**Background**

We rent out automated cells to factories for seasonal work and short runs. Each cell needs a small six-axis industrial arm with a hollow wrist to load machines and move parts. Our arms change site often, are taught by new operators every few weeks, get driven into their end stops, and are repaired in our own depots. We need 1,200 a year. This is a mid-priced product: cost matters, but a failure on a customer's site costs us more.

**Goals**

- Carry 7 kg at the tool flange, lifted at up to 3 g, with a reach of 722 mm from the base axis to the wrist centre.
- Return to a taught point within 0.02 mm.
- Turn at 250 degrees/s or more in the three main joints, and 450 in the three wrist joints.
- Sweep at least 300 degrees about the base.
- Hold its pose when power fails, and know its position after three months switched off.
- Survive any main joint being driven past its range at teaching speed. A full-speed swing past the base's range, with payload, must be stopped, and only small parts may need replacing.
- Let the depot change any motor without opening a greased or sealed part, or re-terminating a cable.

**Constraints**

- Two people lift it: 35 kg at most.
- It travels upright in a case 270 x 710 x 870 mm inside.
- Floor plate: four M10 on a 160 mm square.
- Tools: four M4 and a 4 mm dowel on a 61 mm circle, a 48 mm nose with a 40 mm recess, and a 23 mm passage through the middle for tool lines.
- Twelve signal cores and two 4 mm air lines must reach the forearm.
- The existing cabinet gives 220 V and 1.7 kW, through a 72-pole size 16B connector.
- Indoors, 0 to 45 °C, IP40.

---

**What 7 kg at 3 g asks of each joint**

The payload at 3 g pulls with 7 × 9.81 × 3 = 206 N. I take its centre at the flange's nose, 89 mm from the wrist centre.

- J2, arm stretched: 206 N × 0.761 m = 157 N m. The arm's weight adds about 53 (estimate): 210 N m.
- J3: 206 × 0.431 = 89, plus about 16 for the forearm: 105 N m.
- J5: 206 × 0.089 = 18, plus about 1: 19 N m. J4 sees the same with the wrist bent square.

These sums take the arm's own parts at 1 g; speeding up its links and motors comes on top.

Repeatability is the harder demand: 0.02 mm at 0.81 m from the base axis is 5 arc seconds.

**Where the reach goes**

J2 stands 50 mm in front of J1. The upper arm is 330 mm, and J3 to J5 is √(340² + 40²) = 342.3 mm. Together that is 722.3 mm. J4 lies 40 mm above J3, which leaves room below it for its own motor.

**Fitting drives into a 270 mm case**

| Choice | Taken | Alternative | Why it loses |
|---|---|---|---|
| Reducers | strain wave units with crossed roller bearings | planetary, 1 arc minute of play | 0.29 mrad × 811 mm = 0.24 mm at the tool |
| J2 motor | across the rear of the shoulder, with a belt | in line with the gear | 87 + 137 = 224 mm from the middle; the case allows 135 |
| J2 gear | flat cup type, 110 mm across | hollow type of the same size | 142 mm across; the harness can pass on the other side |
| J6 motor | in the forearm, with belt and bevel gears | behind the flange | 96 mm long against 89 mm from J5 to the nose, and it blocks the passage |
| Harness | inside | outside | it snags and is damaged in transit |

J2, J3 and J5 are forks: the gear sits in one side and a bearing on a screwed support in the other. At J2 and J3 the supports are hollow, 57 and 47 mm, and the harness passes there. J1 and J4 have hollow gears with acetal liners.

**Six drives, sized**

Output torque is motor torque × ratio × 0.97 (belt) × 0.78 (gear). J2, for example: 1.26 × 1.91 N m × 127.3 × 0.757 = 232 N m.

| Axis | Motor | Ratio | Needed, N m | Drive limit | Gear's repeated peak | Degrees/s |
|---|---|---|---|---|---|---|
| J1 | 400 W | 81.8 | 167 (payload sideways at 3 g) | 275 | 281 | 450 |
| J2 | 600 W | 127.3 | 210 | 232 | 233 | 288 |
| J3 | 400 W | 101 | 105 | 107 | 107 | 386 |
| J4 | 100 W | 73.4 | 19 | 44 | 44 | 550 |
| J5 | 100 W | 72 | 19 | 38 | 39 | 550 |
| J6 | 100 W | 58.8 | none if centred | 38 | 39 | 714 |

Standing still, J2 carries 105 N m of its rated 151, and J3 46 of 64. The drives' current limits keep each gear under its peak.

The hardest-worked belt is J1's: 4.45 N m / 17.5 mm = 254 N, against 12 mm × 28 N/mm = 336 N. J2's twelve M4 output screws hold 12 × 6 kN × 0.15 × 38.5 mm = 416 N m by friction, against the drive's 232.

**A wrist with a hole through it**

The J6 belt runs in the left prong to a bevel shaft on the J5 axis. A 30:24 spiral bevel pair drives the hollow J6 gear. The pair runs fast, so it is bought ground and matched, and a shim behind each gear sets the mesh. A stainless tube, 23 mm inside, keeps tool lines away from the grease. The price is that J5 also turns J6, which the controller must cancel.

**Stops for people still learning**

At J1 a hardened dowel meets a sleeved steel post. The drive's peak puts 275 N m / 80 mm = 3.4 kN on it, 32 mm above its root: 110 N m, or 330 MPa in the 15 mm section. It yields at 500 N m about J1, so this push leaves it straight; the blow at teaching speed must still be worked out. In a full-speed swing it bends. The arm and drive bring about 330 J and the post can take about 400 J, both estimates still to be tested. With the arm lifted off the base, it is then driven out from below and renewed.

J2 and J3 have steel blocks running in arc grooves, with 1.5 mm polyurethane pads in the ends.

**Materials and processes at 1,200 a year**

| Pieces | Material | Process | What it asks of the shape |
|---|---|---|---|
| Base, shoulder, upper arm, elbow, forearm, wrist | A356, aged to T6 | gravity die cast with sand cores, milled, painted | draft, about 4 mm walls, about 2 mm stock on most machined faces |
| Six kinds of cover | ABS | injection moulded | straight pull |
| Panels, brackets | DC01 | laser cut, some bent | one thickness each |
| Motor plates | S235 | laser cut, tapped | flat |
| Pulleys, supports, bevel cartridge, J4 flange | 6061-T6 | turned | round, drilled from the end |
| Tool flange, seal cap, stop blocks | C45 | turned or milled | blackened |
| Stop post | 42CrMo4 | turned | tapered, so it bends over a length |

Pressure die casting would need steel cores, which cannot be drawn out of these closed rooms. Sand cores can be shaken out.

Servos, reducers, belts, bevel gears, bearings, seals and connectors are bought.

**Thirteen lines and four joints**

Power and encoder leads, a twelve-core cable and two air tubes rise through J1 as a 17 mm bundle in a 28 mm liner. Clips, and a cable tie on the J4 liner, hold it on both sides of each of these joints, and free loops between them take the twist. It parts at eleven in-line connectors in the base and nine in the upper arm. These are 10 x 7 mm in section; those of the forearm's leads thread through the 15 mm J4 liner one by one, air tubes last. The J1 and J4 belts can then slip over the ends.

Each servo has a spring-applied brake and an absolute encoder. One AA lithium cell keeps six encoders counting: 2.4 Ah / 0.6 mA = 4,000 h, about five months.

**Building it, and taking it apart**

Motors and gears are made up with their pulleys on the bench. The arm is built from the base upward. At J2 and J3 the gear goes in from the right, its output screws through the left bore, and the support last. The bearing centres the support before its screws are tightened, so the two seats need not be exactly in line. Motor plates slide in slots and are pulled by a force gauge to set the belt. Harness, panels and covers close the job.

The motors of J1 to J3 take their brakes along, and J1's comes out below, with the arm off its floor plate, where it can tip. So each depot needs a steel stand, not drawn yet, bolted to its floor. The foot is screwed to it by its four M10, over a 200 mm opening that bares the whole 194 mm bottom plate. Below are 300 mm of free height; J1's motor must drop 143 to come out. The arm stands as it travels, upper arm upright and forearm level, and the forearm is strapped into a padded cradle on a post of the stand. Held at foot and forearm, the arm can neither swing nor fall while one of the three motors is out.

**Check against the brief**

| Target | Verdict |
|---|---|
| 7 kg at 3 g | holding 7 kg: met, within the rated torques; lifting it at 3 g: missed at full stretch, where J2 has only 22 N m left to speed up the arm itself, and in any pose with the forearm about level, where J3 has only 2 N m left, so there it must be lifted more gently until both joints have larger reducers and higher drive limits, sized to speed up the arm itself as well; that costs weight and width, and J2 must still reach 250 degrees/s |
| Reach 722 mm | met, 722.3 |
| 0.02 mm | to be tested, with the castings' stiffness |
| 250 and 450 degrees/s | met; slowest 288 and 550 |
| 300 degree sweep | met, 340 |
| Holding without power | to be tested |
| Position after three months | met by calculation with a fresh cell, about five; a part-used cell lasts less, after one such spell only 1,800 h or 2.5 months, so a fresh one must go in before each long storage, with the cabinet on to feed the encoders and its emergency stop pressed; the cell comes out on the hatch, and hands stay out of the base, whose leads may still be live |
| Overrun at teaching speed | to be tested, at J2 and J3 with the higher drive limits, which press harder on their stops; open at J3 with the forearm rolled, where castings can meet before the stop does, until its groove is shortened |
| Full-speed swing at the base | to be tested |
| Motor changes | met for J4 to J6, whose motors come out with plate and pulley and have keyed plugs; for J1 to J3 open until the depot's stand is designed and tried, which must hold foot and arm before any of the three is loosened, or the arm can tip or fall |
| 35 kg | met as modelled, 31; whether the larger reducers stay within the 4 kg left must be checked |
| Case 270 x 710 x 870 | met as modelled, 245 x 637 x 788; the larger reducers have 25 mm of width left, also to be checked |
| Floor, tool and line interfaces | met: four 11 mm holes on a 160 mm square; four M4 and a 4 mm dowel hole on 61 mm, nose 48, recess 40, passage 23; twelve cores and two 4 mm tubes to the forearm |
| 220 V, 1.7 kW | to be tested: the motors' ratings alone add up to 1.7 kW, so all six cannot run at full rating at once; the controller must be set to cap the drives' total draw at 1.65 kW, peaks and losses included, and leave 50 W for the brakes and encoders, which take 43; it would do so by slowing the whole move, so the hardest moves take longer |
| 0 to 45 °C, IP40 | to be tested |
| Mid price | not costed; castings and bought parts must be priced at 1,200 a year before release |

Weak spots still open:

- The J2 and J3 stops are not sized for full speed. Such a crash crushes the pad and the groove's end, and the castings may touch. The buyer must be asked whether these joints should survive it too; they would then need stops that bend, as at J1.
- J3 reaches its full 70 degrees down only with the forearm rolled within 10 degrees of 0 or 180. Otherwise the controller must stop it at 63, and in an overrun the castings can meet, as the steel block only acts past 70. Its groove must be shortened to stop J3 before they touch.
- Encoders beyond a parted connector lose their count. Slots across the gaps of J1 to J5 take a key for re-zeroing; J6 has none, and needs a zero mark across seal cap and tool flange.

Still missing from the model that follows, and needed before its release: stronger J2 and J3 drives, J3's shorter stop groove, J6's zero mark and the depot's stand.

design.py (build123d, millimetres) builds the pieces and their assembly, and ends with product, the parts list, where each made piece names the folder of its shop programs. Its other words: bodies: what moves as one, the first standing still; joins: how the copies of a body hold; joints: a tree, each at 0 in the pose drawn; couples: gears, screws, belts and cables; cables: drawn only; order: each copy with the way it comes from, and how far; show: about six seconds of the product at work; stands: false if it is held, hung or bolted down; mounted: what a wall, door or bench holds; yearly: how many are made in a year; spec: the ratings, loads, sizes and flows of such a product; drives: what moves each axis; tools: tool points with their payload. Part 1 of 5:

FILE: design.py
"""Six-axis industrial arm with a hollow wrist: 7 kg payload, 722.3 mm reach, 31 kg. It faces -y, upper arm upright, forearm level."""

from functools import cache
from math import acos, atan2, cos, degrees, hypot, log, pi, radians, sin, sqrt, tan
from types import SimpleNamespace as Sizes

from build123d import *


ADD, CUT, KEEP = Mode.ADD, Mode.SUBTRACT, Mode.INTERSECT


def ring(pcd, count, first=0.0, centre=(0, 0)):
    """The places of a bolt circle."""
    turns = [radians(first + 360 * k / count) for k in range(count)]
    return [(centre[0] + pcd / 2 * cos(t), centre[1] + pcd / 2 * sin(t)) for t in turns]


def grid(us, vs):
    return [(u, v) for u in us for v in vs]


def steps(start, end, count):
    return [start + (end - start) * k / count for k in range(count + 1)]


def shifted(at, places):
    return [(at[0] + u, at[1] + v) for u, v in places]


def toward(start, angle, length):
    return start[0] + length * cos(radians(angle)), start[1] + length * sin(radians(angle))


def corners(u0, v0, u1, v1, r):
    """The four corner circles of a rounded rectangle, anticlockwise."""
    return [(u1 - r, v0 + r, r), (u1 - r, v1 - r, r), (u0 + r, v1 - r, r), (u0 + r, v0 + r, r)]


def stadium(a, b, d):
    return [(*a, d / 2), (*b, d / 2)]


# ---------------------------------------------------------------- axes

J2_FORWARD, J2_HEIGHT, UPPER_ARM, J4_RISE, FOREARM, NOSE = 50, 350, 330, 40, 340, 89
J2 = Vector(0, -J2_FORWARD, J2_HEIGHT)
J3 = J2 + Vector(0, 0, UPPER_ARM)
J5 = J3 + Vector(0, -FOREARM, J4_RISE)
RANGE = {"J1": (-170, 170), "J2": (-80, 135), "J3": (-190, 70), "J4": (-190, 190), "J5": (-120, 120), "J6": (-360, 360)}  # J2, J3, J5: + lowers the tool
OVERRUN = 0.5  # degrees from the end of J2's and J3's ranges to their buffers

# ---------------------------------------------------------------- shop sizes

STOCK, WALL, DRAFT = 2, 4, tan(radians(1))  # of the castings
# The castings' cut edges are broken before painting: round every milled face by the mill, at the mouths of pockets and spot faces by hand. This is not drawn
EDGE_BREAK = 0.3
EDGE_R = 2.5  # on the castings' raw edges
LEAD_IN, PLAY = 0.5, 0.04  # chamfer at every seat; a pilot's clearance, which comes off the shaft
GRIP, FLOAT = 0.01, 0.02  # how far under size a seat for a press is cut in aluminium, and how far over size one for a ring that slides
JOURNAL_GRIP = 0.02  # of an aluminium journal in its bearing, which has C3 clearance; it is still tight at 0 C
CENTRING = 0.4  # play on a support's spigot, more than the seats of one joint can be out of line
CLINCH_HOLE, CLINCH_HIGH = {3: 4.2, 4: 5.4}, {3: 1.5, 4: 2}  # self-clinching nuts
PITCH = {2.5: 0.45, 3: 0.5, 4: 0.7, 5: 0.8, 6: 1.0}
CLEAR = {2.5: 2.9, 3: 3.4, 4: 4.5, 5: 5.5}
HEAD = {2.5: 4.5, 3: 5.5, 4: 7, 5: 8.5}  # ISO 4762
POINT, JIG_POINT = (0.5 / tan(radians(angle / 2)) for angle in (140, 118))  # height of a drill's point by its diameter, on the mill and in the jig

# ---------------------------------------------------------------- drives

# Servos with brake and absolute encoder; the faces are the usual 60 and 40 mm servo flanges, the shafts are ordered short, keyed and tapped.
SERVO_400 = Sizes(watts=400, frame=60, pilot=50, pcd=70, screw=5, flange=7, stator=62, brake=30, length=115, shaft=14, stub=17, torque=1.27, rpm=7000, plate=5)
SERVO_600 = Sizes(**{**vars(SERVO_400), "watts": 600, "stator": 84, "length": 137, "torque": 1.91})  # at J2, where weight and payload take under 60 % of its rated torque
SERVO_100 = Sizes(watts=100, frame=40, pilot=30, pcd=46, screw=4, flange=5, stator=48, brake=28, length=96, shaft=8, stub=11.5, torque=0.32, rpm=7000, plate=4)
SERVO_SHOULDER, SHAFT_STEP, END_GAP = 3, 3, 0.5  # a servo's shaft shoulder from its face; how much thicker a shaft is behind its pulley; how far short of the washer it ends

# Strain wave units; their teeth and own seals are not drawn
# Levels run along the axis from the face of the outer ring that is screwed down.
GEAR_1 = Sizes(size=32, ratio=50, d=142, pcd=132, screw=5, pilot=116, ring=17, sunk=5, grams=2700, out_d=112, out_pcd=100, out_screw=5, out=32, shaft=45, bore=36)
GEAR_2 = Sizes(size=32, ratio=100, d=110, pcd=102, screw=4, pilot=94, ring=10, sunk=4, grams=2400, out_d=86, out_pcd=77, out_screw=4, out=35, shaft=14, bore=0)
GEAR_3 = Sizes(size=20, ratio=100, d=90, pcd=84, screw=3, pilot=77, ring=13, sunk=3, grams=940, out_d=70, out_pcd=62, out_screw=3, out=24, shaft=14, bore=0)
GEAR_4 = Sizes(size=17, ratio=50, d=80, pcd=74, screw=3, pilot=80, ring=16, sunk=0, grams=660, out_d=60, out_pcd=52, out_screw=3, out=27, shaft=25, bore=19)
GEAR_5 = Sizes(size=20, ratio=50, d=70, pcd=64, screw=3, pilot=58, ring=10, sunk=4, grams=620, out_d=44, out_pcd=26, out_screw=4, out=17.5, shaft=8, bore=0)
GEAR_6 = Sizes(size=20, ratio=50, d=90, pcd=84, screw=3, pilot=60, ring=12, sunk=3.2, grams=540, out_d=68, out_pcd=61, out_screw=3, out=16, shaft=34, bore=27)

# Where each unit's housing begins and ends, its cover, the ends of its input shaft, and the shoulder for its pulley.
for gear, levels in ((GEAR_1, (-17, 0, 3, -55.5, 2, None)), (GEAR_2, (-7, 10, 10, 1, 23.5, 11)), (GEAR_3, (-7, 13, 13, -23, 28.5, 16)),
                     (GEAR_4, (-16, 0, 5, -26, 22, 6)), (GEAR_5, (-9, 10, 10, 1, 16.5, 10.5)), (GEAR_6, (-12, 0, 3, -15, 22, None))):
    gear.low, gear.high, gear.cover, gear.shaft_from, gear.shaft_to, gear.shoulder = levels
    gear.journal, gear.cup = gear.shaft + (SHAFT_STEP if gear.shoulder else 0), None
GEAR_2.cup, GEAR_5.cup = Sizes(r=40.5, floor=-14.5), Sizes(r=21, floor=-9.5)  # flat cup types: no wider than their circular splines, so a cheek takes a size more
J1_PULLEY_SCREWS, J1_PULLEY_WEB, J1_PULLEY_SUNK = ring(40.5, 6), 4, 2  # into the end of the hollow shaft
J4_NUT = Sizes(d=32, high=4, pitch=0.75)
GREASE_D, GREASE_R, GREASE_OUT = 3, 31, -5.5  # the J4 unit's grease ports, how far its inlet lies from the axis, and the level of its outlet
J6_OPENING, J6_O_RING, O_GROOVE = 48.5, 73, (2, 1.15)  # in the J6 unit's cover; the O-rings in both faces of its outer ring, inside the screws; their grooves' width and depth

# GT belts with curvilinear teeth, good for a working pull of 28 N a mm of width at 5 mm pitch and 20 N at 3 mm. At the drives' limits
# J1 pulls 255 of 336 N, J2 137 and J3 80 of 252 N, J4 to J6 73 N at most of 120 N.
# Pitch line over the pulley's rim; the groove's depth, root radius, flank angle and tip radius; belt width and back; pulley flange and toothed width.
GT_5 = Sizes(pitch=5, line=0.57, deep=1.95, root=1.55, flank=12, tip=0.45, width=9, back=1.7, flange=1.5, face=10, rim=2)
GT_5_WIDE = Sizes(**{**vars(GT_5), "width": 12, "face": 13})
GT_3 = Sizes(pitch=3, line=0.38, deep=1.15, root=0.85, flank=14, tip=0.25, width=6, back=1.2, flange=1, face=7, rim=1.3)
# A pulley is keyed (DIN 6885 B: width, length, depth in the shaft and in the hub) and drawn against its shaft's shoulder by a washer and an end screw.
LARGE_END = Sizes(key=5, long=12, in_shaft=3, in_hub=2.3, screw=5, thread=10, washer=(5.3, 20, 1.5))
SMALL_END = Sizes(key=3, long=6, in_shaft=1.8, in_hub=1.4, screw=3, thread=6, washer=(3.2, 15, 1))
SHAFT_ENDS = {8: SMALL_END, 10: SMALL_END, 14: LARGE_END, 25: SMALL_END}  # by the shaft's diameter: the 3 key is what 40 mm servos have on 8, and what the hollow 25's wall takes


def belt_drive(belt, length, small, large, angle):
    """A stock belt on two pulleys: the motor lies at that angle from the gear, as far as the belt's length puts it."""
    r, big = (teeth * belt.pitch / 2 / pi for teeth in (small, large))
    free = length - pi * (r + big)
    centres = (free + sqrt(free ** 2 - 8 * (big - r) ** 2)) / 4
    return Sizes(belt=belt, length=length, small=small, large=large, angle=angle, centres=centres, motor=toward((0, 0), angle, centres))


DRIVE_1 = belt_drive(GT_5_WIDE, 255, 22, 36, -90)
DRIVE_2 = belt_drive(GT_5, 370, 22, 28, -59)  # the motor lies behind the harness's way out of J1
DRIVE_3 = belt_drive(GT_5, 465, 22, 22, -84)
DRIVE_4 = belt_drive(GT_3, 195, 25, 36, -90)
DRIVE_5 = belt_drive(GT_3, 300, 25, 36, 0)
DRIVE_6 = belt_drive(GT_3, 405, 25, 36, 0)
# Spiral bevel gears with stub teeth. They run at 15 m/s at J6's top speed, so they come from a gear cutter as a matched pair, generated, case hardened
# and ground to 0.01 of pitch error. Each runs in two bearings of its own, and a shim behind each sets the mesh.
BEVEL = Sizes(module=2, shaft_teeth=30, ring_teeth=24, face=5.5, pressure=20, spiral=30, addendum=0.75, dedendum=0.9, backlash=0.1, shim=0.3)

# Hollow supports opposite the J2 and J3 gears: bearing (bore, outside, width), and levels from the middle of the arm.
# The gear's crossed roller locates the link, so the bearing is tight on the support only, between a shoulder and a snap ring, and its outer ring slides in the link.
# The bearing also centres the support, whose screws are tightened last. They hold 3.4 kN by friction against 2.1 kN at J2, and 0.9 against 0.5 kN at J5.
SUPPORT_2 = Sizes(bearing=(65, 85, 10), d=110, pcd=102, pilot=91, bore=57, seat=87, neck=81, inner=68, flange=4, stop_at=90, groove=71)
SUPPORT_3 = Sizes(bearing=(55, 68, 7), d=94, pcd=85, pilot=73, bore=47, seat=72, neck=62, inner=52, flange=4, stop_at=90, groove=52)
SNAP = Sizes(t=1.5, wide=2.3, deep=0.6, groove=1.6, end=3.5)  # the snap ring, its groove, and how far the journal stands out of the bearing
# Hard stops meet polyurethane, which takes the drive's peak torque and an overrun at teaching speed.
# At J1 a dowel in the shoulder meets a sleeved post in the base, 1 degree past the range. At full speed and stretch with the payload the arm brings 252 J
# and the drive 80 more. The post, of bar as sold at 30 HRC, yields at 500 N m and bends over by 38 degrees to take them, with 18 kN at most, which is 1200 MPa in the dowel;
# it stays in the dowel's way to 46 degrees, or 400 J. It is then driven out from below and renewed.
POST = Sizes(d=15, grip=0.05, deep=50, root=165, waist=11, head=10, boss=27)
STOP_PIN, STOP_SLEEVE = (12, 50), (POST.head - 0.25, 13, 8)  # the sleeve is stretched over the post's head
STOP_PIN_GRIP = 0.03  # how far under size its hole is reamed: the m6 dowel hangs by its press alone, also in a warm shoulder
# At J2 and J3 a steel block runs in an arc groove and meets a thin pad in its round end, which stops the link before the castings meet.
# A crash at full speed crushes pad and groove's end; the harness has slack for that.
STOP_D, STOP_SPAN, STOP_PLAY, STOP_GROOVE, STOP_OVER_FLOOR, BLOCK_INSET = 8, 12, 0.1, 9, 0.5, 0.2
BUFFER = Sizes(t=1.5, wide=7.5, high=8, hollow=4.25, tip=0.3, glue=0.05)  # of 95 Shore A; its hollow takes the block's nose

# Rubber-lined clips (DIN 3016) hold the harness on both sides of every joint: the bundle's diameter by the number of its lines;
# band and lining together, the lining's width, the tab's width and thickness, and the screw's distance from the bundle.
BUNDLE_D = {13: 17, 11: 16, 9: 14, 7: 12}
CLIP_WALL, CLIP_W, CLIP_TAB_W, CLIP_TAB_T, CLIP_REACH = 2.5, 13, 9, 1.2, 10
# The harness parts in the base and under the arm's left cover, so that the J1 and J4 belts slip over its ends. Each lead has a keyed, latched connector,
# slim enough to pass the J4 liner beside the other leads; it snaps into a cut-out in sheet.
INLINE = Sizes(wide=10, thick=7, long=22, cut_out=(11.2, 7.2), barb=0.5, ears=13, pitch=14, sheet=1.5)

# ---------------------------------------------------------------- base, about the floor under J1

FOOT, FOOT_R, FOOT_T, FOOT_HOLES = 101, 28, 16, grid((-80, 80), (-80, 80))  # four M10 on a 160 square
BASE_R, BASE_TOP_R, NECK_R, NECK_Z, BASE_H = 97, 93, 90.5, 189, 201
BOX_X, BOX_Y, BOX_Z, PANEL_T = 58, 110, 150, 2
PANEL_SCREWS = grid((-51, 51), (25, 141))
HATCH_Y, HATCH_Z, HATCH_SCREWS = 45, 126, grid((-38, 38), (21, 118))
HATCH_OPENING = corners(-33, 26, 33, 114, 8)
DECK_TOP, DECK_UNDER, J1_PLATE_Z, J1_STOP_R = 158, 148, 126, 80
J1_PLATE_SCREWS = grid((-39, 39), (-56,)) + grid((-55, 55), (-35,))
MAIN_AT, MAIN_SCREWS, MAIN_CUT_OUT = (24.5, 83), grid((-16, 16), (-51.5, 51.5)), (17.5, 43)  # a size 16B bulkhead housing: holes 32 x 103, opening 35 x 86
SIGNAL_AT, SIGNAL_SCREWS, AIR_AT, EARTH_AT = (-25, 108), grid((-11.5, 11.5), (-11.5, 11.5)), [(-18, 58), (-36, 58)], (-12, 37)
BOARD_AT, BOARD_SIZE, BOARD_HOLES, BOARD_T, STANDOFF = (0, 70), (58, 80), grid((-24.5, 24.5), (-35.5, 35.5)), 1.6, 8
BOARD_CORNER, BOARD_PLUG, BOARD_CELL = 2, (15, -20), (-10, 0)
BASE_CLIP = (-24, 58)
JUNCTION_Y, JUNCTION_Z, JUNCTION_SCREWS = 48, 46, grid((-51, 51), (0,))  # the plate that carries the in-line connectors
JUNCTION_PLACES = grid(steps(-2.5 * INLINE.pitch, 2.5 * INLINE.pitch, 5), (-9, 9))[1:]
BOTTOM_D, BOTTOM_RECESS, BOTTOM_SCREWS = 194, 4.5, ring(183, 4, 45)

# ---------------------------------------------------------------- shoulder, about J2

CHEEK_IN, CHEEK_OUT, SHOULDER_UNDER = 81, 104, -160
SHOULDER_BORE = 110  # cored through the ring that the J1 gear is screwed to
# At each x: the circles (y, z, r) that the side outline is wrapped round
SHOULDER_ROWS = {
    0: [(0, 0, 63), (-34, -139, 8), (133, -139, 8), (98, -88, 26)],
    45: [(0, 0, 62.5), (-30, -136.5, 10), (123, -138.5, 8), (93, -88, 26)],
    80: [(0, 0, 62), (-19.5, -124, 20), (106, -133.5, 12), (83, -88, 26)],
    CHEEK_OUT + STOCK: [(0, 0, 61.5), (-9.5, -113, 30), (85, -123, 20), (78, -88, 26)],
}
SHOULDER_RIM = SHOULDER_ROWS[CHEEK_OUT + STOCK]
SADDLE_TOP, SADDLE_FRONT = -67, (-44, -113)  # the saddle falls at 45 degrees through this point
SADDLE_BEND = 70  # the radius between its top and its slope, which clears the upper arm at the forward stop
# Cover rows: height over the rim, and the circles there.
SHOULDER_COVER = {
    0: [(0, 0, 61.2), (-9.5, -113, 29.7), (85, -123, 19.7), (78, -88, 25.7)],
    6: [(0, 0, 59), (-8.5, -109, 29), (77, -119, 21), (71.5, -86, 26)],
    12: [(0, 0, 52), (-6, -97, 26), (59.5, -105.5, 23), (56.5, -79, 25.5)],
    16: [(0, 0, 42.5), (-4, -79, 22), (43, -85, 22), (42, -68, 22)],
    18.5: [(0, 0, 30), (-2, -58, 17), (28, -62, 17), (28, -52, 16)],
}
SHOULDER_SCREWS_NEAR = [(-12, 60), (-55, -55), (-40, -125), (3, -143), (106, -128), (86, -44)]
SHOULDER_EAR = (71, -100)
J2_PLATE_X, J2_PLATE_SCREWS = 92, shifted(DRIVE_2.motor, [(-38.5, -24), (-38.5, 6), (-23, 39), (12, 39)])  # all clear of the belt
SHOULDER_CLIP = (-26, -80)
# The harness leaves J1 in a wide bend, about this (y, z) over the floor and through this angle; a clip so far past its end keeps it off the J2 motor
BEND = Sizes(centre=(-45, 165), r=50, angle=62, lead=18.5, sheet=2)

# ---------------------------------------------------------------- upper arm, about J2

WAIST, ARM_OUT, ARM_BOSS, ARM_WALL_X = 79, 104, 62, 83
ARM_SIDE = [(0, 0, 60.4), (19, 153, 51), (0, UPPER_ARM, 59), (-151, 125, -120)]  # at the rim
ARM_END, ARM_END_R, ARM_BLEND, ARM_BLEND_X = (18.5, 154), 53, 20, WAIST + 0.3  # where the cheeks end above the waist
WEB = [(-95, 90), (1, 221), (18, 221), (95, 198)]  # the scoop in front and the top of the web
ARM_RIM = [(0, UPPER_ARM, 58.7), (18.7, 153.5, 50.7)]
ARM_COVER = {0: 0, 4: 2, 7.5: 6.5, 11: 18, 13.5: 38}  # height over the rim: how far the outline has drawn in
ARM_COVER_INSIDE = {0: 2.7, 2.5: 4, 5.5: 8, 8.5: 18.5, 10: 28, 11: 38}  # the same, an even wall further in
ARM_SCREWS_NEAR = [(-5, 390), (-53, 290), (-39, 196), (19, 100), (68, 196), (62, 290)]
J2_OUT_X, J2_HEAD_X, J3_SEAT_X, J3_PLATE_X = SUPPORT_2.seat - GEAR_2.out, 45, 80, 90
J3_MOTOR = (DRIVE_3.motor[0], UPPER_ARM + DRIVE_3.motor[1])
J3_PLATE_SCREWS = shifted(J3_MOTOR, [(-32, 37), (24, 42), (-39, 7), (39, 7)])  # all clear of the belt
ARM_CLIP, ARM_TOP_CLIP, ARM_PAD_X, ARM_TOP_PAD_X = (37, 178), (13, 277), -84, -88
# The bracket that carries the in-line connectors in the left cheek: the height of its bend, and its places (y, height over the pads)
BRACKET_Z, BRACKET_SCREWS, BRACKET_ROWS = 227, grid((0, 38), (205,)), (10.2, 20.7)
BRACKET_PLACES = grid(steps(-12, 4 * INLINE.pitch - 12, 4), BRACKET_ROWS[::-1])[:-1]
BRACKET_UNIONS = grid((42, 52), BRACKET_ROWS[:1])

# ---------------------------------------------------------------- elbow housing, about J3

ELBOW_X, ELBOW_BOSS_R, ELBOW_FRONT = 60, 49.5, -85
SEAM_TILT, SEAM_OFF = 10, 50  # the rear cover's seam leans forward
SEAM = Plane(Vector(0, cos(radians(SEAM_TILT)), sin(radians(SEAM_TILT))) * SEAM_OFF, x_dir=(-1, 0, 0), z_dir=(0, cos(radians(SEAM_TILT)), sin(radians(SEAM_TILT))))
# At each y: half width, top, bottom, upper and lower corner radius.
ELBOW_ROWS = {ELBOW_FRONT - STOCK: (54, 94, -14, 40, 44), -45: (56.5, 95, -41, 27, 28), 0: (58, 95.5, -53, 21, 22)}
ELBOW_SEAM = (59, 88.5, -57, 19, 20)
ELBOW_REAR = 77
ELBOW_COVER = {0: (58.7, 88.2, -56.7, 19, 20), 0.4: (57.7, 83.5, -53, 20, 20), 0.72: (55, 73, -47, 22, 19), 0.92: (47, 63, -42, 20, 16), 1: (34, 53, -34, 15, 11)}  # by share of its depth
ELBOW_SCREWS = [(x, v) for x in (-44, 44) for v in (78.5, -46)]
ELBOW_PADS, ELBOW_PAD_Z, ELBOW_PLUG_Y, ELBOW_DRAIN = (-6, -66), 99, -54, (10, -23)
J3_OUT_X, J3_HEAD_X, J4_SEAT_Y, J4_COLLAR_Y, J4_HEAD_Y, J4_PLATE_Y = 56, 50, -57, -68, -51, -36
J4_MOTOR = (0, J4_RISE - DRIVE_4.centres)
J4_PLATE_SCREWS = grid((-29, 29), (-4, -20))
ELBOW_CLIP = (-24, 55)  # on an arm of the J4 motor plate

# ---------------------------------------------------------------- forearm, about the wrist centre

FORE_X, FORE_REAR, FORE_CROWN, NECK_T = 56, 244, 3, 9
FORE_SIDE = [(0, 0, 45), (110, -21, 30), (250, -43, 8), (250, 43, 8), (110, 21, 30)]
FORE_NECK = [(77, 205), (68, 228), (60, 239), (54, FORE_REAR)]  # (radius, y): the rear corners run out into the round neck
FORE_RIM = [(0, 0, 44.7), (110, -21, 29.7), (199, -15, 35.7), (199, 15, 35.7), (110, 21, 29.7)]
FORE_COVER = {0: (0, 0), 3.5: (0.8, 7), 6: (3, 16), 7.5: (8, 26)}  # height: how far the outline has drawn in, and the rear end more
FORE_SCREWS = [(-41.2, 0), *grid((75, 201), (-1, 1))]
SLOT_LEFT, SLOT_RIGHT, SLOT_REAR, PRONG_BOSS_X = -46.5, 40, 71, 31
J5_SEAT_X, LEDGE_X, BELT_FLOOR, J5_RING_BOSS_X = 41, 45, 51.5, -44.5  # the belts run 1.5 over their floor
WRIST_PLATE_SCREWS = grid((-11, 11), (-31, 31))  # about each wrist motor
USER_AT, USER_Z, USER_T, USER_SCREWS = (-12, 131), 54.5, 3, grid((-22, 22), (-12, 12))
USER_PLUG_SCREWS = grid((-7.2, 7.2), (-7.2, 7.2))
PORTS = [(-8, 153 + 10.5 * k) for k in range(4)] + [(5, 160 + 10.5 * k) for k in range(3)]
FORE_PADS, FORE_EYE, FORE_PILOT, FORE_PCD = grid((-46, 46), (114, 132)), (0, 92), 76, 92

# ---------------------------------------------------------------- wrist, about the wrist centre

WRIST_LEFT, WRIST_RIGHT, WRIST_SLOT, WRIST_FLOOR, WRIST_FACE = -43, 29, (-14.5, 14.5), -20, -55
WRIST_R, WRIST_NECK, LEFT_R, RIGHT_R = 46, 31.5, 43, 37
CARTRIDGE = Sizes(d=74.5, pcd=69, pilot=63, seat=-37, inner=-30, shoulder=-44, nose=38, bearing=(60, 75, 7), shaft_bearing=(10, 22, 6), outer=-51)
J5_SUPPORT_SCREWS, J5_SUPPORT_LIP, J5_SUPPORT_SUNK = ring(49, 4, 45), 1, 3.5
CAP_D, CAP_T, CAP_X, SCREW_WAY, J5_HEAD_X = 37, 4, -15.5, 34, 19.5  # the J5 output screws are reached through the left cheek, which a cap then shuts
TUBE_D, TUBE_BORE, TUBE_SEAL, TUBE_O_RING_Z, TUBE_SET_Z = 26, 23, (26, 34, 4), 75, 81.5
FLANGE_D, FLANGE_FACE, NOSE_D, NOSE_RECESS = 72, 78, 48, 40
FLANGE_SCREWS = [at for k, at in enumerate(ring(GEAR_6.out_pcd, 12, 90)) if k]  # the top place is the tool's dowel hole
TUBE_FROM, TUBE_TO, GUARD_D, GUARD_FROM, GUARD_TO = 8, 84, 28, 6, 18.5
SEAL_CAP_D, SEAL_CAP_FROM, SEAL_CAP_TO, FLANGE_SEAL = 92, 62.5, 77, (72, 84, 7)
# The bevel ring's two bearings, from the wrist centre toward the tool: the first lies against a shoulder in the wrist, the second against a shim under the J6 unit's pilot.
# A nut clamps the inner rings and their spacer. The ring carries the wave generator
RING = Sizes(bearing=(40, 52, 7), levels=(32, 44.5), shoulder=43.5, tip=49.2, end=55, shim=(48, 51.9, 0.5))
RING_NUT = Sizes(d=47, high=3.5, pitch=0.75)
COVER_WALL, COVER_SEAT = 2.5, 2.5
# Each cover is gated under its rim, between two screws. What is left of the gate stands in a relief in the casting's rim
GATE = Sizes(wide=6, long=1.8, inset=0.5, cutter=4, relief=0.8)


# ================================================================ sketches and features


def outline(circles, grow=0.0):
    """The face that a string wraps round circles (u, v, r), taken anticlockwise; a negative r is a hollow curve."""
    circles = [(u, v, r + grow) for u, v, r in circles]
    pairs = list(zip(circles, circles[1:] + circles[:1]))
    normals = [atan2(b[1] - a[1], b[0] - a[0]) - acos((a[2] - b[2]) / hypot(b[0] - a[0], b[1] - a[1])) for a, b in pairs]
    on = lambda c, t: (c[0] + c[2] * cos(t), c[1] + c[2] * sin(t))
    edges = []
    for (a, b), t, after in zip(pairs, normals, normals[1:] + normals[:1]):
        turn = (after - t) % (2 * pi) if b[2] > 0 else -((t - after) % (2 * pi))
        edges += [Edge.make_line(on(a, t), on(b, t)), Edge.make_three_point_arc(on(b, t), on(b, t + turn / 2), on(b, t + turn))]
    return Face(Wire(edges))


def polygon(points):
    return Face(Wire.make_polygon(points))


def plane_at(axis, level):
    """The sketch plane square to an axis; its two coordinates are the other axes, in the order x, y, z."""
    return {"X": Plane.YZ.offset(level), "Y": Plane.XZ.offset(-level), "Z": Plane.XY.offset(level)}[axis]


def point(axis, level, at=(0, 0)):
    return plane_at(axis, level).from_local_coords(tuple(at))


def direction(way):
    return {"X": Vector(1, 0, 0), "Y": Vector(0, 1, 0), "Z": Vector(0, 0, 1)}[way[-1]] * (-1 if way[0] == "-" else 1)


def section(axis, level, circles, grow=0.0):
    return plane_at(axis, level) * outline(circles, grow)


def pad(axis, start, end, face, mode=ADD):
    """Extrudes a sketch between two levels."""
    return extrude(plane_at(axis, start) * face, end - start, dir=direction(axis), mode=mode)


def drafted(axis, start, end, circles, mode=ADD):
    """The same, with a degree of draft from start to end."""
    return loft([section(axis, start, circles, DRAFT * abs(end - start)), section(axis, end, circles)], ruled=True, mode=mode)


def spun(axis, profile, at=(0, 0)):
    """A profile of (radius, level) as a solid of revolution."""
    return Solid.revolve(polygon([point(axis, level, (at[0] + r, at[1])) for r, level in profile]), 360, Axis(point(axis, 0, at), direction(axis)))


def turned(axis, profile, at=(0, 0), mode=ADD):
    """Revolves a profile of (radius, level)."""
    return revolve(polygon([point(axis, level, (at[0] + r, at[1])) for r, level in profile]), Axis(point(axis, 0, at), direction(axis)), mode=mode)


def rounds(axis, start, end, d, places=((0, 0),), mode=ADD):
    """Round bosses or holes between two levels."""
    add([Solid.make_cylinder(d / 2, abs(end - start), Plane(point(axis, min(start, end), at), z_dir=direction(axis))) for at in places], mode=mode)


def blend(part, shape, radius=EDGE_R, mode=ADD):
    """Adds a boss to the part being built, or cuts a gap from it, and rounds the edges where the two meet."""
    before = part.part
    add(shape, mode=mode)
    fillet(new_edges(before, shape, combined=part.part), radius)


def on_rim(circles, inset, near):
    """The screw places that lie inset from an outline, each with the way outward."""
    inner = outline(circles, -inset).outer_wire()
    middle = outline(circles).outer_wire()
    places = [inner.closest_points(Vertex(*at, 0))[0] for at in near]
    return [((round(p.X, 1), round(p.Y, 1)), (middle.closest_points(Vertex(p))[0] - p).normalized()) for p in places]


# Machined features. Each is cut from the side "way", from the level "top" down to "floor".


def feature(kind, name, way, top, floor, d, at, **more):
    return Sizes(kind=kind, name=name, way=way, top=top, floor=floor, d=d, at=list(at), **more)


def faced(name, way, floor, box, stock=STOCK):
    return feature("face", name, way, floor + (stock + 1) * (-1 if way[0] == "-" else 1), floor, 0, [], box=box)


def recess(name, way, top, floor, d, at=((0, 0),), cored=0):
    return feature("recess", name, way, top, floor, d, at, cored=cored)


def seat(name, way, top, floor, d, at=((0, 0),), cored=0, through=False, lead_in=True):
    """An H7 bore with a lead-in."""
    return feature("seat", name, way, top, floor, d, at, cored=cored, through=through, lead_in=lead_in)


def back_faced(name, way, top, floor, d, hole, at=((0, 0),)):
    """A face for screw heads on the far side of a wall, cut through the hole in it."""
    return feature("back", name, way, top, floor, d, at, cored=hole)


def drilled(name, way, top, floor, d, at, through=True, tip=POINT):
    return feature("drill", name, way, top, floor, d, at, through=through, tip=tip)


def spot_faced(name, way, top, floor, d, at):
    return feature("spot", name, way, top, floor, d, at)


def tapped(name, way, top, floor, d, at, through=False):
    return feature("tap", name, way, top, floor, d, at, through=through, tip=POINT)


def reamed(name, way, top, floor, d, at, through=False):
    return feature("ream", name, way, top, floor, d, at, through=through, tip=POINT)


def slotted(name, way, top, floor, d, a, b):
    return feature("slot", name, way, top, floor, d, [a, b])


def gate_relief(way, rim, gate, flip=1):
    """A shallow slot along a rim, under the gate of its cover."""
    (u, v), out = gate
    ends = [(u + s * out.Y * GATE.wide / 2, flip * (v - s * out.X * GATE.wide / 2)) for s in (-1, 1)]
    return slotted("relief under the cover's gate", way, rim, rim + GATE.relief * (1 if way[0] == "-" else -1), GATE.cutter, *ends)


def grooved(name, way, top, floor, d, radius, start, end, at=(0, 0)):
    """An arc groove, anticlockwise from start to end."""
    return feature("arc", name, way, top, floor, d, [at], radius=radius, start=start, end=end)


def pilot_hole(f):
    """Diameter of the drill that goes first, and how far its full diameter goes past the floor."""
    if f.kind == "tap":
        return f.d - PITCH[f.d], 0 if f.through else 3 * PITCH[f.d]
    return (round(f.d - 0.2, 1), 0 if f.through else 1) if f.kind == "ream" else (f.d, 0)


def cutters(f):
    """What a machined feature takes away."""
    axis, down, r = f.way[-1], (1 if f.way[0] == "-" else -1), f.d / 2
    prism = lambda face: [Solid.extrude(plane_at(axis, f.top) * face, direction(axis) * (f.floor - f.top))]
    if f.kind == "face":
        u0, v0, u1, v1 = f.box
        return prism(polygon([(u0, v0), (u1, v0), (u1, v1), (u0, v1)]))
    if f.kind == "slot":
        return prism(outline(stadium(*f.at, f.d)))
    if f.kind == "arc":
        middle, on = (f.start + f.end) / 2, lambda angle, off: toward(f.at[0], angle, f.radius + off)
        arcs = [(on(f.start, r), on(middle, r), on(f.end, r)), (on(f.end, r), toward(on(f.end, 0), f.end + 90, r), on(f.end, -r)),
                (on(f.end, -r), on(middle, -r), on(f.start, -r)), (on(f.start, -r), toward(on(f.start, 0), f.start - 90, r), on(f.start, r))]
        return prism(Face(Wire([Edge.make_three_point_arc(*arc) for arc in arcs])))
    profile = [(0, f.top), (r, f.top), (r, f.floor)]
    if f.kind == "seat" and f.lead_in:
        profile[1:2] = [(r + LEAD_IN, f.top), (r, f.top + down * LEAD_IN)]
    if f.kind in ("tap", "ream", "drill") and not f.through:
        drill, past = pilot_hole(f)
        profile += [(drill / 2, f.floor), (drill / 2, f.floor + down * past)] * (past > 0) + [(0, f.floor + down * (past + f.tip * drill))]
    else:
        profile += [(0, f.floor)]
    return [spun(axis, profile, at) for at in f.at]


def machined(features, frame=Plane.XY):
    """Cuts the features: faces and bores first, then the small holes."""
    for small in (False, True):
        tools = [frame * tool for f in features if (f.kind in ("tap", "ream", "drill")) == small for tool in cutters(f)]
        if tools:
            add(tools, mode=CUT)


def stop_arc(joint, s):
    """The middles of a stop groove's round ends, on the link that turns past the block."""
    low, high = sorted(s.stop_at - angle for angle in RANGE[joint])
    past = OVERRUN + degrees((STOP_SPAN + STOP_D + 2 * BUFFER.t - STOP_GROOVE) / s.pcd)
    return low - past, high + past


def block_ends(s, angle, centre=(0, 0)):
    """The middles of a stop block's round ends; it lies as a chord of its groove."""
    middle = toward(centre, angle, s.pcd / 2 - BLOCK_INSET)
    return [toward(middle, angle + turn, STOP_SPAN / 2) for turn in (-90, 90)]


def stop_groove(joint, s, top):
    return grooved(f"{joint} stop groove", "-X", top, -s.groove, STOP_GROOVE, s.pcd / 2, *stop_arc(joint, s))


def either_side(cuts):
    """The same features from +X and from -X."""
    return [f for way, s in (("+X", 1), ("-X", -1)) for f in cuts(way, s)]


# ================================================================ castings: skin with its stock, less the cored room, then machined

J1_STOP_AT, J1_GROOVE_Z = -36, BASE_H - STOP_SLEEVE[2]  # the shoulder's stop pin's angle about J1, and the floor of its way
J1_STOP_Z, J1_ANVIL, J1_ANVIL_Z = J1_GROOVE_Z + STOP_OVER_FLOOR, toward((0, 0), J1_STOP_AT + 180, J1_STOP_R), POST.root - POST.deep
JUNCTION_PADS = shifted((0, JUNCTION_Y), JUNCTION_SCREWS)
BASE_TAPS = [tapped("accessory pad", "+Z", BOX_Z + 3, BOX_Z - 4, 4, grid((-45, 0, 45), (104.5,))), tapped("hatch screws", "+X", FOOT, FOOT - 7, 4, HATCH_SCREWS),
             tapped("panel screws", "+Y", BOX_Y, BOX_Y - 8, 4, PANEL_SCREWS)]


@cache
def base_skin():
    c = FOOT - FOOT_R
    with BuildPart() as foot:
        pad("Z", -STOCK, FOOT_T + 3, outline([(c, -c, FOOT_R), (c, c, FOOT_R), (0, c + 1.3, FOOT_R), (-c, c, FOOT_R), (-c, -c, FOOT_R), (0, -c - 1.3, FOOT_R)]))
        pad("Y", -110, 110, polygon([(-110, -5), (110, -5), (110, FOOT_T + 1 - 110 * DRAFT), (0, FOOT_T + 1), (-110, FOOT_T + 1 - 110 * DRAFT)]), KEEP)
        fillet([e for e in foot.edges() if e.bounding_box().min.Z > FOOT_T - 2 and e.bounding_box().size.Y < 2 * FOOT], EDGE_R)
    with BuildPart() as skin:
        turned("Z", [(0, 0), (BASE_R + 0.2, 0), (BASE_TOP_R + 0.3, NECK_Z - 2.5), (NECK_R, NECK_Z), (NECK_R, BASE_H + STOCK), (0, BASE_H + STOCK)])
        blend(skin, drafted("X", 60, FOOT, corners(-HATCH_Y, 5, HATCH_Y, HATCH_Z, 7), Mode.PRIVATE), 3)
        blend(skin, pad("Y", 40, BOX_Y, outline([(BOX_X - 7, 12, 7), (BOX_X - 7, BOX_Z - 7, 7), (0, BOX_Z - 6, 7), (7 - BOX_X, BOX_Z - 7, 7), (7 - BOX_X, 12, 7)]), Mode.PRIVATE), 3)
        add(foot.part)
        pad("Z", BOX_Z - 3, BOX_Z + 3, outline([(47, 102.5, 3), (47, BOX_Y - 3, 3), (-47, BOX_Y - 3, 3), (-47, 102.5, 3), (0, 101.5, 3)]))
    return skin.part


@cache
def base_room():
    under, top = DECK_UNDER - STOCK, DECK_TOP + 3
    with BuildPart() as room:
        turned("Z", [(0, -STOCK), (87, -STOCK), (87, 13), (92, 19), (89.5, 147), (86, 151), (63, 151), (59, under), (38, under), (38, top), (61, top), (65, 157),
                     (85, 157), (89, 161), (88.5, 182), (84, 189), (74.5, 189), (74.5, J1_GROOVE_Z + STOCK), (83.5, J1_GROOVE_Z + STOCK), (83.5, BASE_H + STOCK), (0, BASE_H + STOCK)])
        pad("Y", 50, BOX_Y - 9, outline(corners(WALL - BOX_X, 19, BOX_X - WALL, BOX_Z - 5, 5)))
        pad("Y", 50, BOX_Y, outline(corners(-46, 26, 46, 140, 4)))
        pad("X", 70, FOOT, outline(HATCH_OPENING))
        rounds("Z", J1_PLATE_Z - STOCK, 153, 11, [*J1_PLATE_SCREWS, BASE_CLIP], CUT)  # posts for the motor plate and the harness, each with a rib to the wall
        for x, y in (*J1_PLATE_SCREWS, BASE_CLIP):
            pad("Z", J1_PLATE_Z + 2, 153, outline(stadium((x, y), (1.4 * x, 1.4 * y), 4)), CUT)
        for x, y in JUNCTION_PADS:
            pad("Z", JUNCTION_Z - STOCK, JUNCTION_Z + 11, outline(stadium((x, y), (1.35 * x, 1.35 * y), 10)), CUT)
        add(cutters(grooved("room for the stop post to bend", "+Z", BASE_H, POST.root + STOCK, 14, J1_STOP_R - 1.5, J1_STOP_AT + 158, J1_STOP_AT + 202)))
        pad("Z", J1_ANVIL_Z - 5, POST.root + STOCK, outline([(*J1_ANVIL, POST.boss / 2), (*toward((0, 0), J1_STOP_AT + 180, 96), 16)]), CUT)  # buttress for the post
        rounds("Z", J1_ANVIL_Z - 5, POST.root + STOCK, POST.d - 2 * STOCK, [J1_ANVIL])  # cored through, so that a drift reaches the post
    return room.part


BASE_CUTS = [
    faced("underside", "-Z", 0, (-104, -104, 104, 114)),
    recess("bottom plate recess", "-Z", 0, BOTTOM_RECESS, BOTTOM_D + 1, cored=170),
    recess("posts", "-Z", J1_PLATE_Z - 3, J1_PLATE_Z, 13, [*J1_PLATE_SCREWS, BASE_CLIP]),
    recess("junction plate pads", "-Z", JUNCTION_Z - 3, JUNCTION_Z, 18, JUNCTION_PADS),
    tapped("junction plate screws", "-Z", JUNCTION_Z, JUNCTION_Z + 8, 4, JUNCTION_PADS),
    drilled("foot holes", "-Z", 0, FOOT_T + 1, 11, FOOT_HOLES),
    reamed("foot dowel holes", "-Z", 0, 8, 6, [(-60, 88), (60, -88)]),
    tapped("bottom plate screws", "-Z", BOTTOM_RECESS, BOTTOM_RECESS + 5, 3, BOTTOM_SCREWS),
    tapped("motor plate screws", "-Z", J1_PLATE_Z, J1_PLATE_Z + 10, 5, J1_PLATE_SCREWS),
    tapped("harness clip screw", "-Z", J1_PLATE_Z, J1_PLATE_Z + 9, 4, [BASE_CLIP]),
    faced("top", "+Z", BASE_H, (-92, -92, 92, 92)),
    seat("J1 gear seat", "+Z", DECK_TOP + 3, DECK_TOP, GEAR_1.out_d, cored=72),
    back_faced("deck underside", "+Z", DECK_UNDER, DECK_UNDER - 3, 111, 76),
    recess("way for the stop pin", "+Z", BASE_H, J1_GROOVE_Z, 2 * J1_STOP_R + STOP_PIN[0] + 1, cored=145),
    recess("room for the stop post", "+Z", BASE_H, POST.root, POST.d + 1, [J1_ANVIL]),
    reamed("stop post", "+Z", POST.root, J1_ANVIL_Z, POST.d, [J1_ANVIL]),
    slotted("J1 zero key slot", "+Z", BASE_H, BASE_H - 5, 6, (0, NECK_R + 1.5), (0, NECK_R + 4)),
    spot_faced("seats for the foot's washers", "+Z", FOOT_T + 1, FOOT_T - 2, 20, FOOT_HOLES),
    drilled("J1 gear screws", "+Z", DECK_TOP, DECK_UNDER, CLEAR[5], ring(GEAR_1.out_pcd, 12, 15)),
]


def make_base():
    with BuildPart() as base:
        add(base_skin())
        add(base_room(), mode=CUT)
        machined(BASE_CUTS + BASE_TAPS)
    return base.part


def fork_gap(floor, half, bend, corner, top):
    """The room between two cheeks, over a floor of (y, z) points with rounded bends."""
    with BuildPart() as gap:
        pad("X", -half, half, polygon([*floor, (floor[-1][0], top), (floor[0][0], top)]))
        fillet([e for e in gap.edges().filter_by(Axis.X) if floor[0][0] + 1 < e.center().Y < floor[-1][0] - 1], bend)
        inside = lambda e: abs(abs(e.center().X) - half) < 0.01 and e.center().Z < top - 1 and floor[0][0] + 0.1 < e.center().Y < floor[-1][0] - 0.1
        fillet([e for e in gap.edges() if inside(e)], corner)
    return gap.part


def mirrored_rows(rows, grow=0.0):
    return [section("X", x, rows[abs(x)], grow) for x in sorted({s * x for x in rows for s in (-1, 1)})]


SHOULDER_SCREWS = on_rim(SHOULDER_RIM, 3.5, SHOULDER_SCREWS_NEAR[:1]) + on_rim(SHOULDER_RIM, 4.3, SHOULDER_SCREWS_NEAR[1:])  # the top one keeps clear of the J2 gear
SHOULDER_GATE = on_rim(SHOULDER_COVER[0], GATE.inset, [(30, -143)])[0]  # on the lower edge
J1_IN_SHOULDER = (0, J2_FORWARD)
J1_STOP = toward(J1_IN_SHOULDER, J1_STOP_AT, J1_STOP_R)
SHOULDER_POCKET = drilled("rear pocket", "+Z", -100, -127, 9, [(0, 134.5)], through=False, tip=JIG_POINT)


def shoulder_gap(wall=0):
    y, z = SADDLE_FRONT[0] + wall * sqrt(2), SADDLE_FRONT[1]
    top = SADDLE_TOP - wall
    return fork_gap([(-100, z - 100 - y), (y + top - z, top), (170, top)], CHEEK_IN + wall, SADDLE_BEND - wall, 7 + wall, 100)


@cache
def shoulder_skin():
    with BuildPart() as skin:
        loft(mirrored_rows(SHOULDER_ROWS))
        rounds("Z", SHOULDER_UNDER - STOCK, -143, 144, [J1_IN_SHOULDER])
        pad("Y", -65, -58, outline([(-86.5, 0, 4.8), (-75, 0, 5.2)]))  # boss for the zero key
        drafted("X", -60, -CHEEK_OUT - STOCK, corners(42, -146, 58, -138, 2))  # lug under the left cheek
        blend(skin, shoulder_gap(), mode=CUT)
    return skin.part


@cache
def shoulder_room():
    rows = {x: [(u, v, r - (1.2 if k == 0 else 0)) for k, (u, v, r) in enumerate(row)] for x, row in SHOULDER_ROWS.items()}
    y, z = DRIVE_2.motor
    with BuildPart() as bulkhead:  # carries the J2 motor plate
        pad("X", CHEEK_IN - 1, CHEEK_IN + 4.5, outline(corners(-70, -155, 130, -55, 5)))
        pad("X", 70, 95, outline(corners(y - 33, z - 45, y + 33, z + 32.5, 5)), CUT)
    with BuildPart() as room:
        loft(mirrored_rows(rows, -WALL))
        add(shoulder_gap(WALL), mode=CUT)
        add(bulkhead.part, mode=CUT)
        pad("X", -CHEEK_IN - 4.5, 1 - CHEEK_IN, outline(corners(-60, -96, 66, -55, 5)), CUT)
        for s in (-1, 1):
            rounds("X", s * (CHEEK_IN + 1), s * (SUPPORT_2.seat + STOCK), 116, mode=CUT)
            rounds("X", s * (CHEEK_IN - 2), s * 95, 87)
            rounds("X", s * 91, s * 110, 9, [at for at, _ in SHOULDER_SCREWS], CUT)
        rounds("X", 76, J2_PLATE_X + STOCK, 12, J2_PLATE_SCREWS, CUT)
        rounds("X", -74, -SUPPORT_2.seat - STOCK, 11, [SHOULDER_CLIP], CUT)
        rounds("Z", -150, -140, 146, [J1_IN_SHOULDER], CUT)
        pad("Z", -150, -102, outline([(*J1_STOP, STOP_PIN[0]), (CHEEK_IN - 1, J1_STOP[1], 5)]), CUT)  # the stop pin's boss, tied to the bulkhead
        rounds("Z", -150, -98, 18, SHOULDER_POCKET.at, CUT)
        rounds("Z", SHOULDER_UNDER - STOCK, -138, SHOULDER_BORE, [J1_IN_SHOULDER])
        pad("Y", -45, -20, outline(stadium((58, -138), (73, -138), 17)), CUT)
    return room.part


SHOULDER_CUTS = [
    *either_side(lambda way, s: [
        faced("cover rim", way, s * CHEEK_OUT, (-68, -148, 110, 64)),
        gate_relief(way, s * CHEEK_OUT, SHOULDER_GATE),
        recess("flange face", way, s * CHEEK_OUT, s * SUPPORT_2.seat, 111, cored=84),
        tapped("cover screws", way, s * CHEEK_OUT, s * (CHEEK_OUT - 7), 3, [at for at, _ in SHOULDER_SCREWS]),
    ]),
    seat("J2 gear seat", "+X", SUPPORT_2.seat, CHEEK_IN, GEAR_2.pilot, cored=84, through=True),
    tapped("J2 gear screws", "+X", SUPPORT_2.seat, CHEEK_IN, 4, ring(GEAR_2.pcd, 12, 15), through=True),
    recess("motor plate pads", "+X", J2_PLATE_X + 3, J2_PLATE_X, 14, J2_PLATE_SCREWS),
    tapped("motor plate screws", "+X", J2_PLATE_X, J2_PLATE_X - 8.5, 5, J2_PLATE_SCREWS),
    seat("J2 support seat", "-X", -SUPPORT_2.seat, -CHEEK_IN, SUPPORT_2.pilot, cored=84, through=True),
    tapped("J2 support screws", "-X", -SUPPORT_2.seat, -CHEEK_IN, 4, ring(SUPPORT_2.pcd, 6), through=True),
    slotted("stop block slot", "-X", -SUPPORT_2.seat, 0.5 - CHEEK_IN, STOP_D, *block_ends(SUPPORT_2, SUPPORT_2.stop_at)),
    recess("harness clip pad", "-X", -SUPPORT_2.seat - 3, -SUPPORT_2.seat, 13, [SHOULDER_CLIP]),
    tapped("harness clip screw", "-X", -SUPPORT_2.seat, 8 - SUPPORT_2.seat, 4, [SHOULDER_CLIP]),
    faced("J1 gear face", "-Z", SHOULDER_UNDER, (-74, -24, 74, 124)),
    seat("J1 gear seat", "-Z", SHOULDER_UNDER, SHOULDER_UNDER + GEAR_1.cover + 0.5, GEAR_1.pilot, [J1_IN_SHOULDER], cored=106),
    tapped("J1 gear screws", "-Z", SHOULDER_UNDER, SHOULDER_UNDER + 11, 5, ring(GEAR_1.pcd, 12, 15, J1_IN_SHOULDER)),
    reamed("J1 stop pin", "-Z", -148, J1_STOP_Z + STOP_PIN[1] - J2_HEIGHT, STOP_PIN[0] - STOP_PIN_GRIP, [J1_STOP]),
    slotted("zero key slot", "-Y", -66, -62, 4, (-85, 0), (-80, 0)),
    slotted("front pocket", "-Y", -42, -25, 10, (59, -139), (72, -139)),
    slotted("J1 zero key slot", "-Z", -147, -134, 6, (0, 137.5), (0, 143)),
]


def make_shoulder():
    with BuildPart() as shoulder:
        add(shoulder_skin())
        add(shoulder_room(), mode=CUT)
        machined([*SHOULDER_CUTS, SHOULDER_POCKET])
    return shoulder.part


J3_IN_ARM = (0, UPPER_ARM)
ARM_SCREWS = on_rim(ARM_RIM, 4, ARM_SCREWS_NEAR)
ARM_GATE = on_rim(ARM_RIM, GATE.inset, [(70, ARM_RIM[1][1])])[0]  # on the rear edge


def arm_sections(half, grow=0.0):
    return [section("X", x, ARM_SIDE, grow + DRAFT * (ARM_OUT - abs(x))) for x in (-half, 0, half)]


def arm_gap(wall=0):
    web = [(u + lean * wall, v - wall) for (u, v), lean in zip(WEB, (1, 0.5, 0, 0))]
    return fork_gap(web, WAIST + wall, 14 - wall, 27 + wall, 430)

@cache
def arm_skin():
    r, x = ARM_END_R, ARM_BLEND_X
    with BuildPart() as waist:  # leaves a blend under each cheek's round end
        with BuildSketch(Plane.XY.offset(ARM_END[1])):
            with Locations((x, ARM_END[0] + r)):
                Rectangle(60, 200, align=(Align.MIN, Align.MIN))
        revolve(axis=Axis((0, *ARM_END), (-1, 0, 0)), revolution_arc=180)
        fillet(waist.edges().filter_by(GeomType.CIRCLE).group_by(SortBy.RADIUS)[0].sort_by(Axis.X)[0], ARM_BLEND)
    with BuildPart() as gap:
        add(arm_gap())
        for s in (-1, 1):  # the bosses that reach in to the elbow
            turned("X", [(0, s * ARM_BOSS), (53, s * ARM_BOSS), (54.5, s * (ARM_BOSS + 1.5)), (56.3, s * WAIST), (0, s * WAIST)], J3_IN_ARM, CUT)
    with BuildPart() as skin:
        loft(arm_sections(ARM_OUT + STOCK), ruled=True)
        add([waist.part, waist.part.mirror(Plane.YZ)], mode=CUT)
        rounds("X", -WAIST - 1.5, WAIST + 1.5, 120)
        along_waist = lambda e: WAIST < abs(e.center().X) < ARM_OUT - 1 and 30 < e.center().Z < 160 and e.geom_type != GeomType.CIRCLE and e.length > 5
        fillet([e for e in skin.edges() if along_waist(e)], EDGE_R)
        blend(skin, gap.part, mode=CUT)
    return skin.part


@cache
def arm_room():
    y, z = J3_MOTOR
    with BuildPart() as room:
        loft(arm_sections(WAIST - WALL, -WALL), ruled=True)
        rounds("X", 4.5 - ARM_WALL_X, ARM_WALL_X - 4.5, 88, [ARM_END])
        add(arm_gap(WALL), mode=CUT)
        turned("X", [(0, 80), (0, J2_HEAD_X - STOCK), (47, J2_HEAD_X - STOCK), (48.5, J2_HEAD_X + 1), (49, 72), (62, 72), (62, 80)], mode=CUT)
        turned("X", [(0, 1 - SUPPORT_2.inner), (62, 1 - SUPPORT_2.inner), (62, -80), (0, -80)], mode=CUT)
        turned("X", [(0, -WAIST - 1.5), (40.5, -WAIST - 1.5), (40.5, -60), (30, J2_HEAD_X - 5), (30, J2_OUT_X + STOCK), (41, J2_OUT_X + STOCK), (41, WAIST + 1.5), (0, WAIST + 1.5)])
        for s in (-1, 1):
            pad("X", s * ARM_WALL_X, s * (ARM_OUT + STOCK), outline(ARM_RIM, -WALL))
            rounds("X", s * 80, s * 110, 9, [at for at, _ in ARM_SCREWS], CUT)
        turned("X", [(0, 60), (36, 60), (36, 66), (48, 66), (49.5, 73), (36, 73), (36, J3_SEAT_X + STOCK), (50, J3_SEAT_X + STOCK), (51, 84), (0, 84)], J3_IN_ARM)
        turned("X", [(0, -60), (34, -60), (34, -SUPPORT_3.seat - STOCK), (50, -SUPPORT_3.seat - STOCK), (52.5, -84), (0, -84)], J3_IN_ARM)
        pad("X", 60, 90, outline(corners(y - 32, z - 32, y + 32, z + 32, 7)))
        pad("X", -90, -60, outline(corners(-8, 116, 42, 166, 12)))
        rounds("X", 73, J3_PLATE_X + STOCK, 11, J3_PLATE_SCREWS, CUT)
        rounds("X", -72, ARM_PAD_X - 1, 11, [ARM_CLIP, *BRACKET_SCREWS], CUT)
        rounds("X", -WAIST, ARM_TOP_PAD_X - 1, 11, [ARM_TOP_CLIP], CUT)
    return room.part


ZERO_PIN = Sizes(at=(-80, UPPER_ARM), y=-59.4, d=5, deep=5, sink=10)
# The small hole under the right cheek lies so far round the cheek's end and so far up its blend. It goes in square to the blend
ARM_MARK = Sizes(d=3, deep=4, round=221, up=45)
MARK_INWARD = -Vector(cos(radians(ARM_MARK.up)), *toward((0, 0), ARM_MARK.round, sin(radians(ARM_MARK.up))))
MARK_WAY = Plane(Vector(ARM_BLEND_X + ARM_BLEND, *toward(ARM_END, ARM_MARK.round, ARM_END_R + ARM_BLEND)) + MARK_INWARD * ARM_BLEND, z_dir=MARK_INWARD)
ARM_CUTS = [
    *either_side(lambda way, s: [
        faced("cover rim", way, s * ARM_OUT, (-62, 98, 74, 392)),
        gate_relief(way, s * ARM_OUT, ARM_GATE),
        recess("barrel end", way, s * (WAIST + 3), s * WAIST, 126, cored=78),
        tapped("cover screws", way, s * ARM_OUT, s * (ARM_OUT - 7), 3, [at for at, _ in ARM_SCREWS]),
    ]),
    recess("room for the J2 gear", "+X", WAIST, J2_OUT_X + 4, GEAR_2.out_d + 2, cored=78),
    seat("J2 output seat", "+X", J2_OUT_X + 4, J2_OUT_X, GEAR_2.out_d, cored=56),
    back_faced("J2 screw face", "+X", J2_HEAD_X, J2_HEAD_X - 3, 86, 60),
    drilled("J2 output screws", "+X", J2_OUT_X, J2_HEAD_X, CLEAR[4], ring(GEAR_2.out_pcd, 12, 15)),
    recess("J3 gear face", "+X", J3_SEAT_X + 4, J3_SEAT_X, GEAR_3.d + 3, [J3_IN_ARM], cored=68),
    seat("J3 gear seat", "+X", J3_SEAT_X, ARM_BOSS, GEAR_3.pilot, [J3_IN_ARM], cored=68, through=True),
    tapped("J3 gear screws", "+X", J3_SEAT_X, 73, 3, ring(GEAR_3.pcd, 12, 15, J3_IN_ARM), through=True),
    recess("motor plate pads", "+X", J3_PLATE_X + 3, J3_PLATE_X, 12, J3_PLATE_SCREWS),
    tapped("motor plate screws", "+X", J3_PLATE_X, J3_PLATE_X - 9, 5, J3_PLATE_SCREWS),
    seat("J2 bearing seat", "-X", -WAIST, 1 - SUPPORT_2.inner, SUPPORT_2.bearing[1] + FLOAT, cored=81, through=True),
    stop_groove("J2", SUPPORT_2, -WAIST),
    recess("J3 support face", "-X", -SUPPORT_3.seat - 4, -SUPPORT_3.seat, SUPPORT_3.d + 2, [J3_IN_ARM], cored=64),
    seat("J3 support seat", "-X", -SUPPORT_3.seat, -ARM_BOSS, SUPPORT_3.pilot, [J3_IN_ARM], cored=64, through=True),
    tapped("J3 support screws", "-X", -SUPPORT_3.seat, -ARM_BOSS, 4, ring(SUPPORT_3.pcd, 6, 0, J3_IN_ARM), through=True),
    slotted("stop block slot", "-X", -SUPPORT_3.seat, 0.5 - ARM_BOSS, STOP_D, *block_ends(SUPPORT_3, SUPPORT_3.stop_at, J3_IN_ARM)),
    recess("pads for the lower clip and the bracket", "-X", ARM_PAD_X - 2, ARM_PAD_X, 12, [ARM_CLIP, *BRACKET_SCREWS]),
    tapped("lower clip and bracket screws", "-X", ARM_PAD_X, ARM_PAD_X + 8, 4, [ARM_CLIP, *BRACKET_SCREWS]),
    recess("pad for the upper clip", "-X", ARM_TOP_PAD_X - 2, ARM_TOP_PAD_X, 12, [ARM_TOP_CLIP]),
    tapped("upper clip screw", "-X", ARM_TOP_PAD_X, ARM_TOP_PAD_X + 8, 4, [ARM_TOP_CLIP]),
    slotted("J2 zero key slot", "-X", -WAIST, -73, 4, (-60, 0), (-65, 0)),
    slotted("J3 zero key slot", "+Z", UPPER_ARM + 60, UPPER_ARM + 53.4, 4, (-73, 0), (-61, 0)),
]


def make_upper_arm():
    with BuildPart() as arm:
        add(arm_skin())
        add(arm_room(), mode=CUT)
        machined(ARM_CUTS)
        machined([drilled("hole under the right cheek", "-Z", -1, ARM_MARK.deep, ARM_MARK.d, [(0, 0)], through=False, tip=JIG_POINT)], MARK_WAY)
        pin = ZERO_PIN
        r, floor = pin.d / 2, pin.y + pin.deep
        turned("Y", [(0, pin.y - 1), (pin.sink / 2 + 1, pin.y - 1), (r, pin.y + pin.sink / 2 - r), (r, floor), (0, floor + JIG_POINT * pin.d)], pin.at, CUT)
    return arm.part


J4_IN_ELBOW = (0, J4_RISE)
ELBOW_PAD_HOLES = grid((-14, 14), ELBOW_PADS)
# The J4 unit's outlet lies inside its seat, under sealant. From there a closed way, drilled through the front opening, meets the hole behind the drain plug
DRAIN_FROM, DRAIN_TO = Vector(0, J4_SEAT_Y + GREASE_OUT, J4_RISE - GEAR_4.d / 2), point("Y", J4_SEAT_Y + 2.5, ELBOW_DRAIN)
DRAIN_WAY = Plane(DRAIN_FROM, z_dir=DRAIN_TO - DRAIN_FROM)
DRAIN_LENGTH = round((DRAIN_TO - DRAIN_FROM).length - 0.5)


def crowned(half, top, bottom, r_top, r_bottom, crown=2):
    """The circles of a box section whose top and bottom bulge outward to the middle."""
    r = min(r_top, r_bottom) + 6
    return [(half - r_bottom, bottom + crown + r_bottom, r_bottom), (half - r_top, top - crown - r_top, r_top), (0, top - r, r),
            (r_top - half, top - crown - r_top, r_top), (r_bottom - half, bottom + crown + r_bottom, r_bottom), (0, bottom + r, r)]


def facing_rear(y):
    return Plane((0, y, 0), x_dir=(-1, 0, 0), z_dir=(0, 1, 0))


def elbow_sections(grow=0.0):
    return [facing_rear(y) * outline(crowned(*row), grow) for y, row in ELBOW_ROWS.items()] + [SEAM.offset(STOCK) * outline(crowned(*ELBOW_SEAM), grow)]
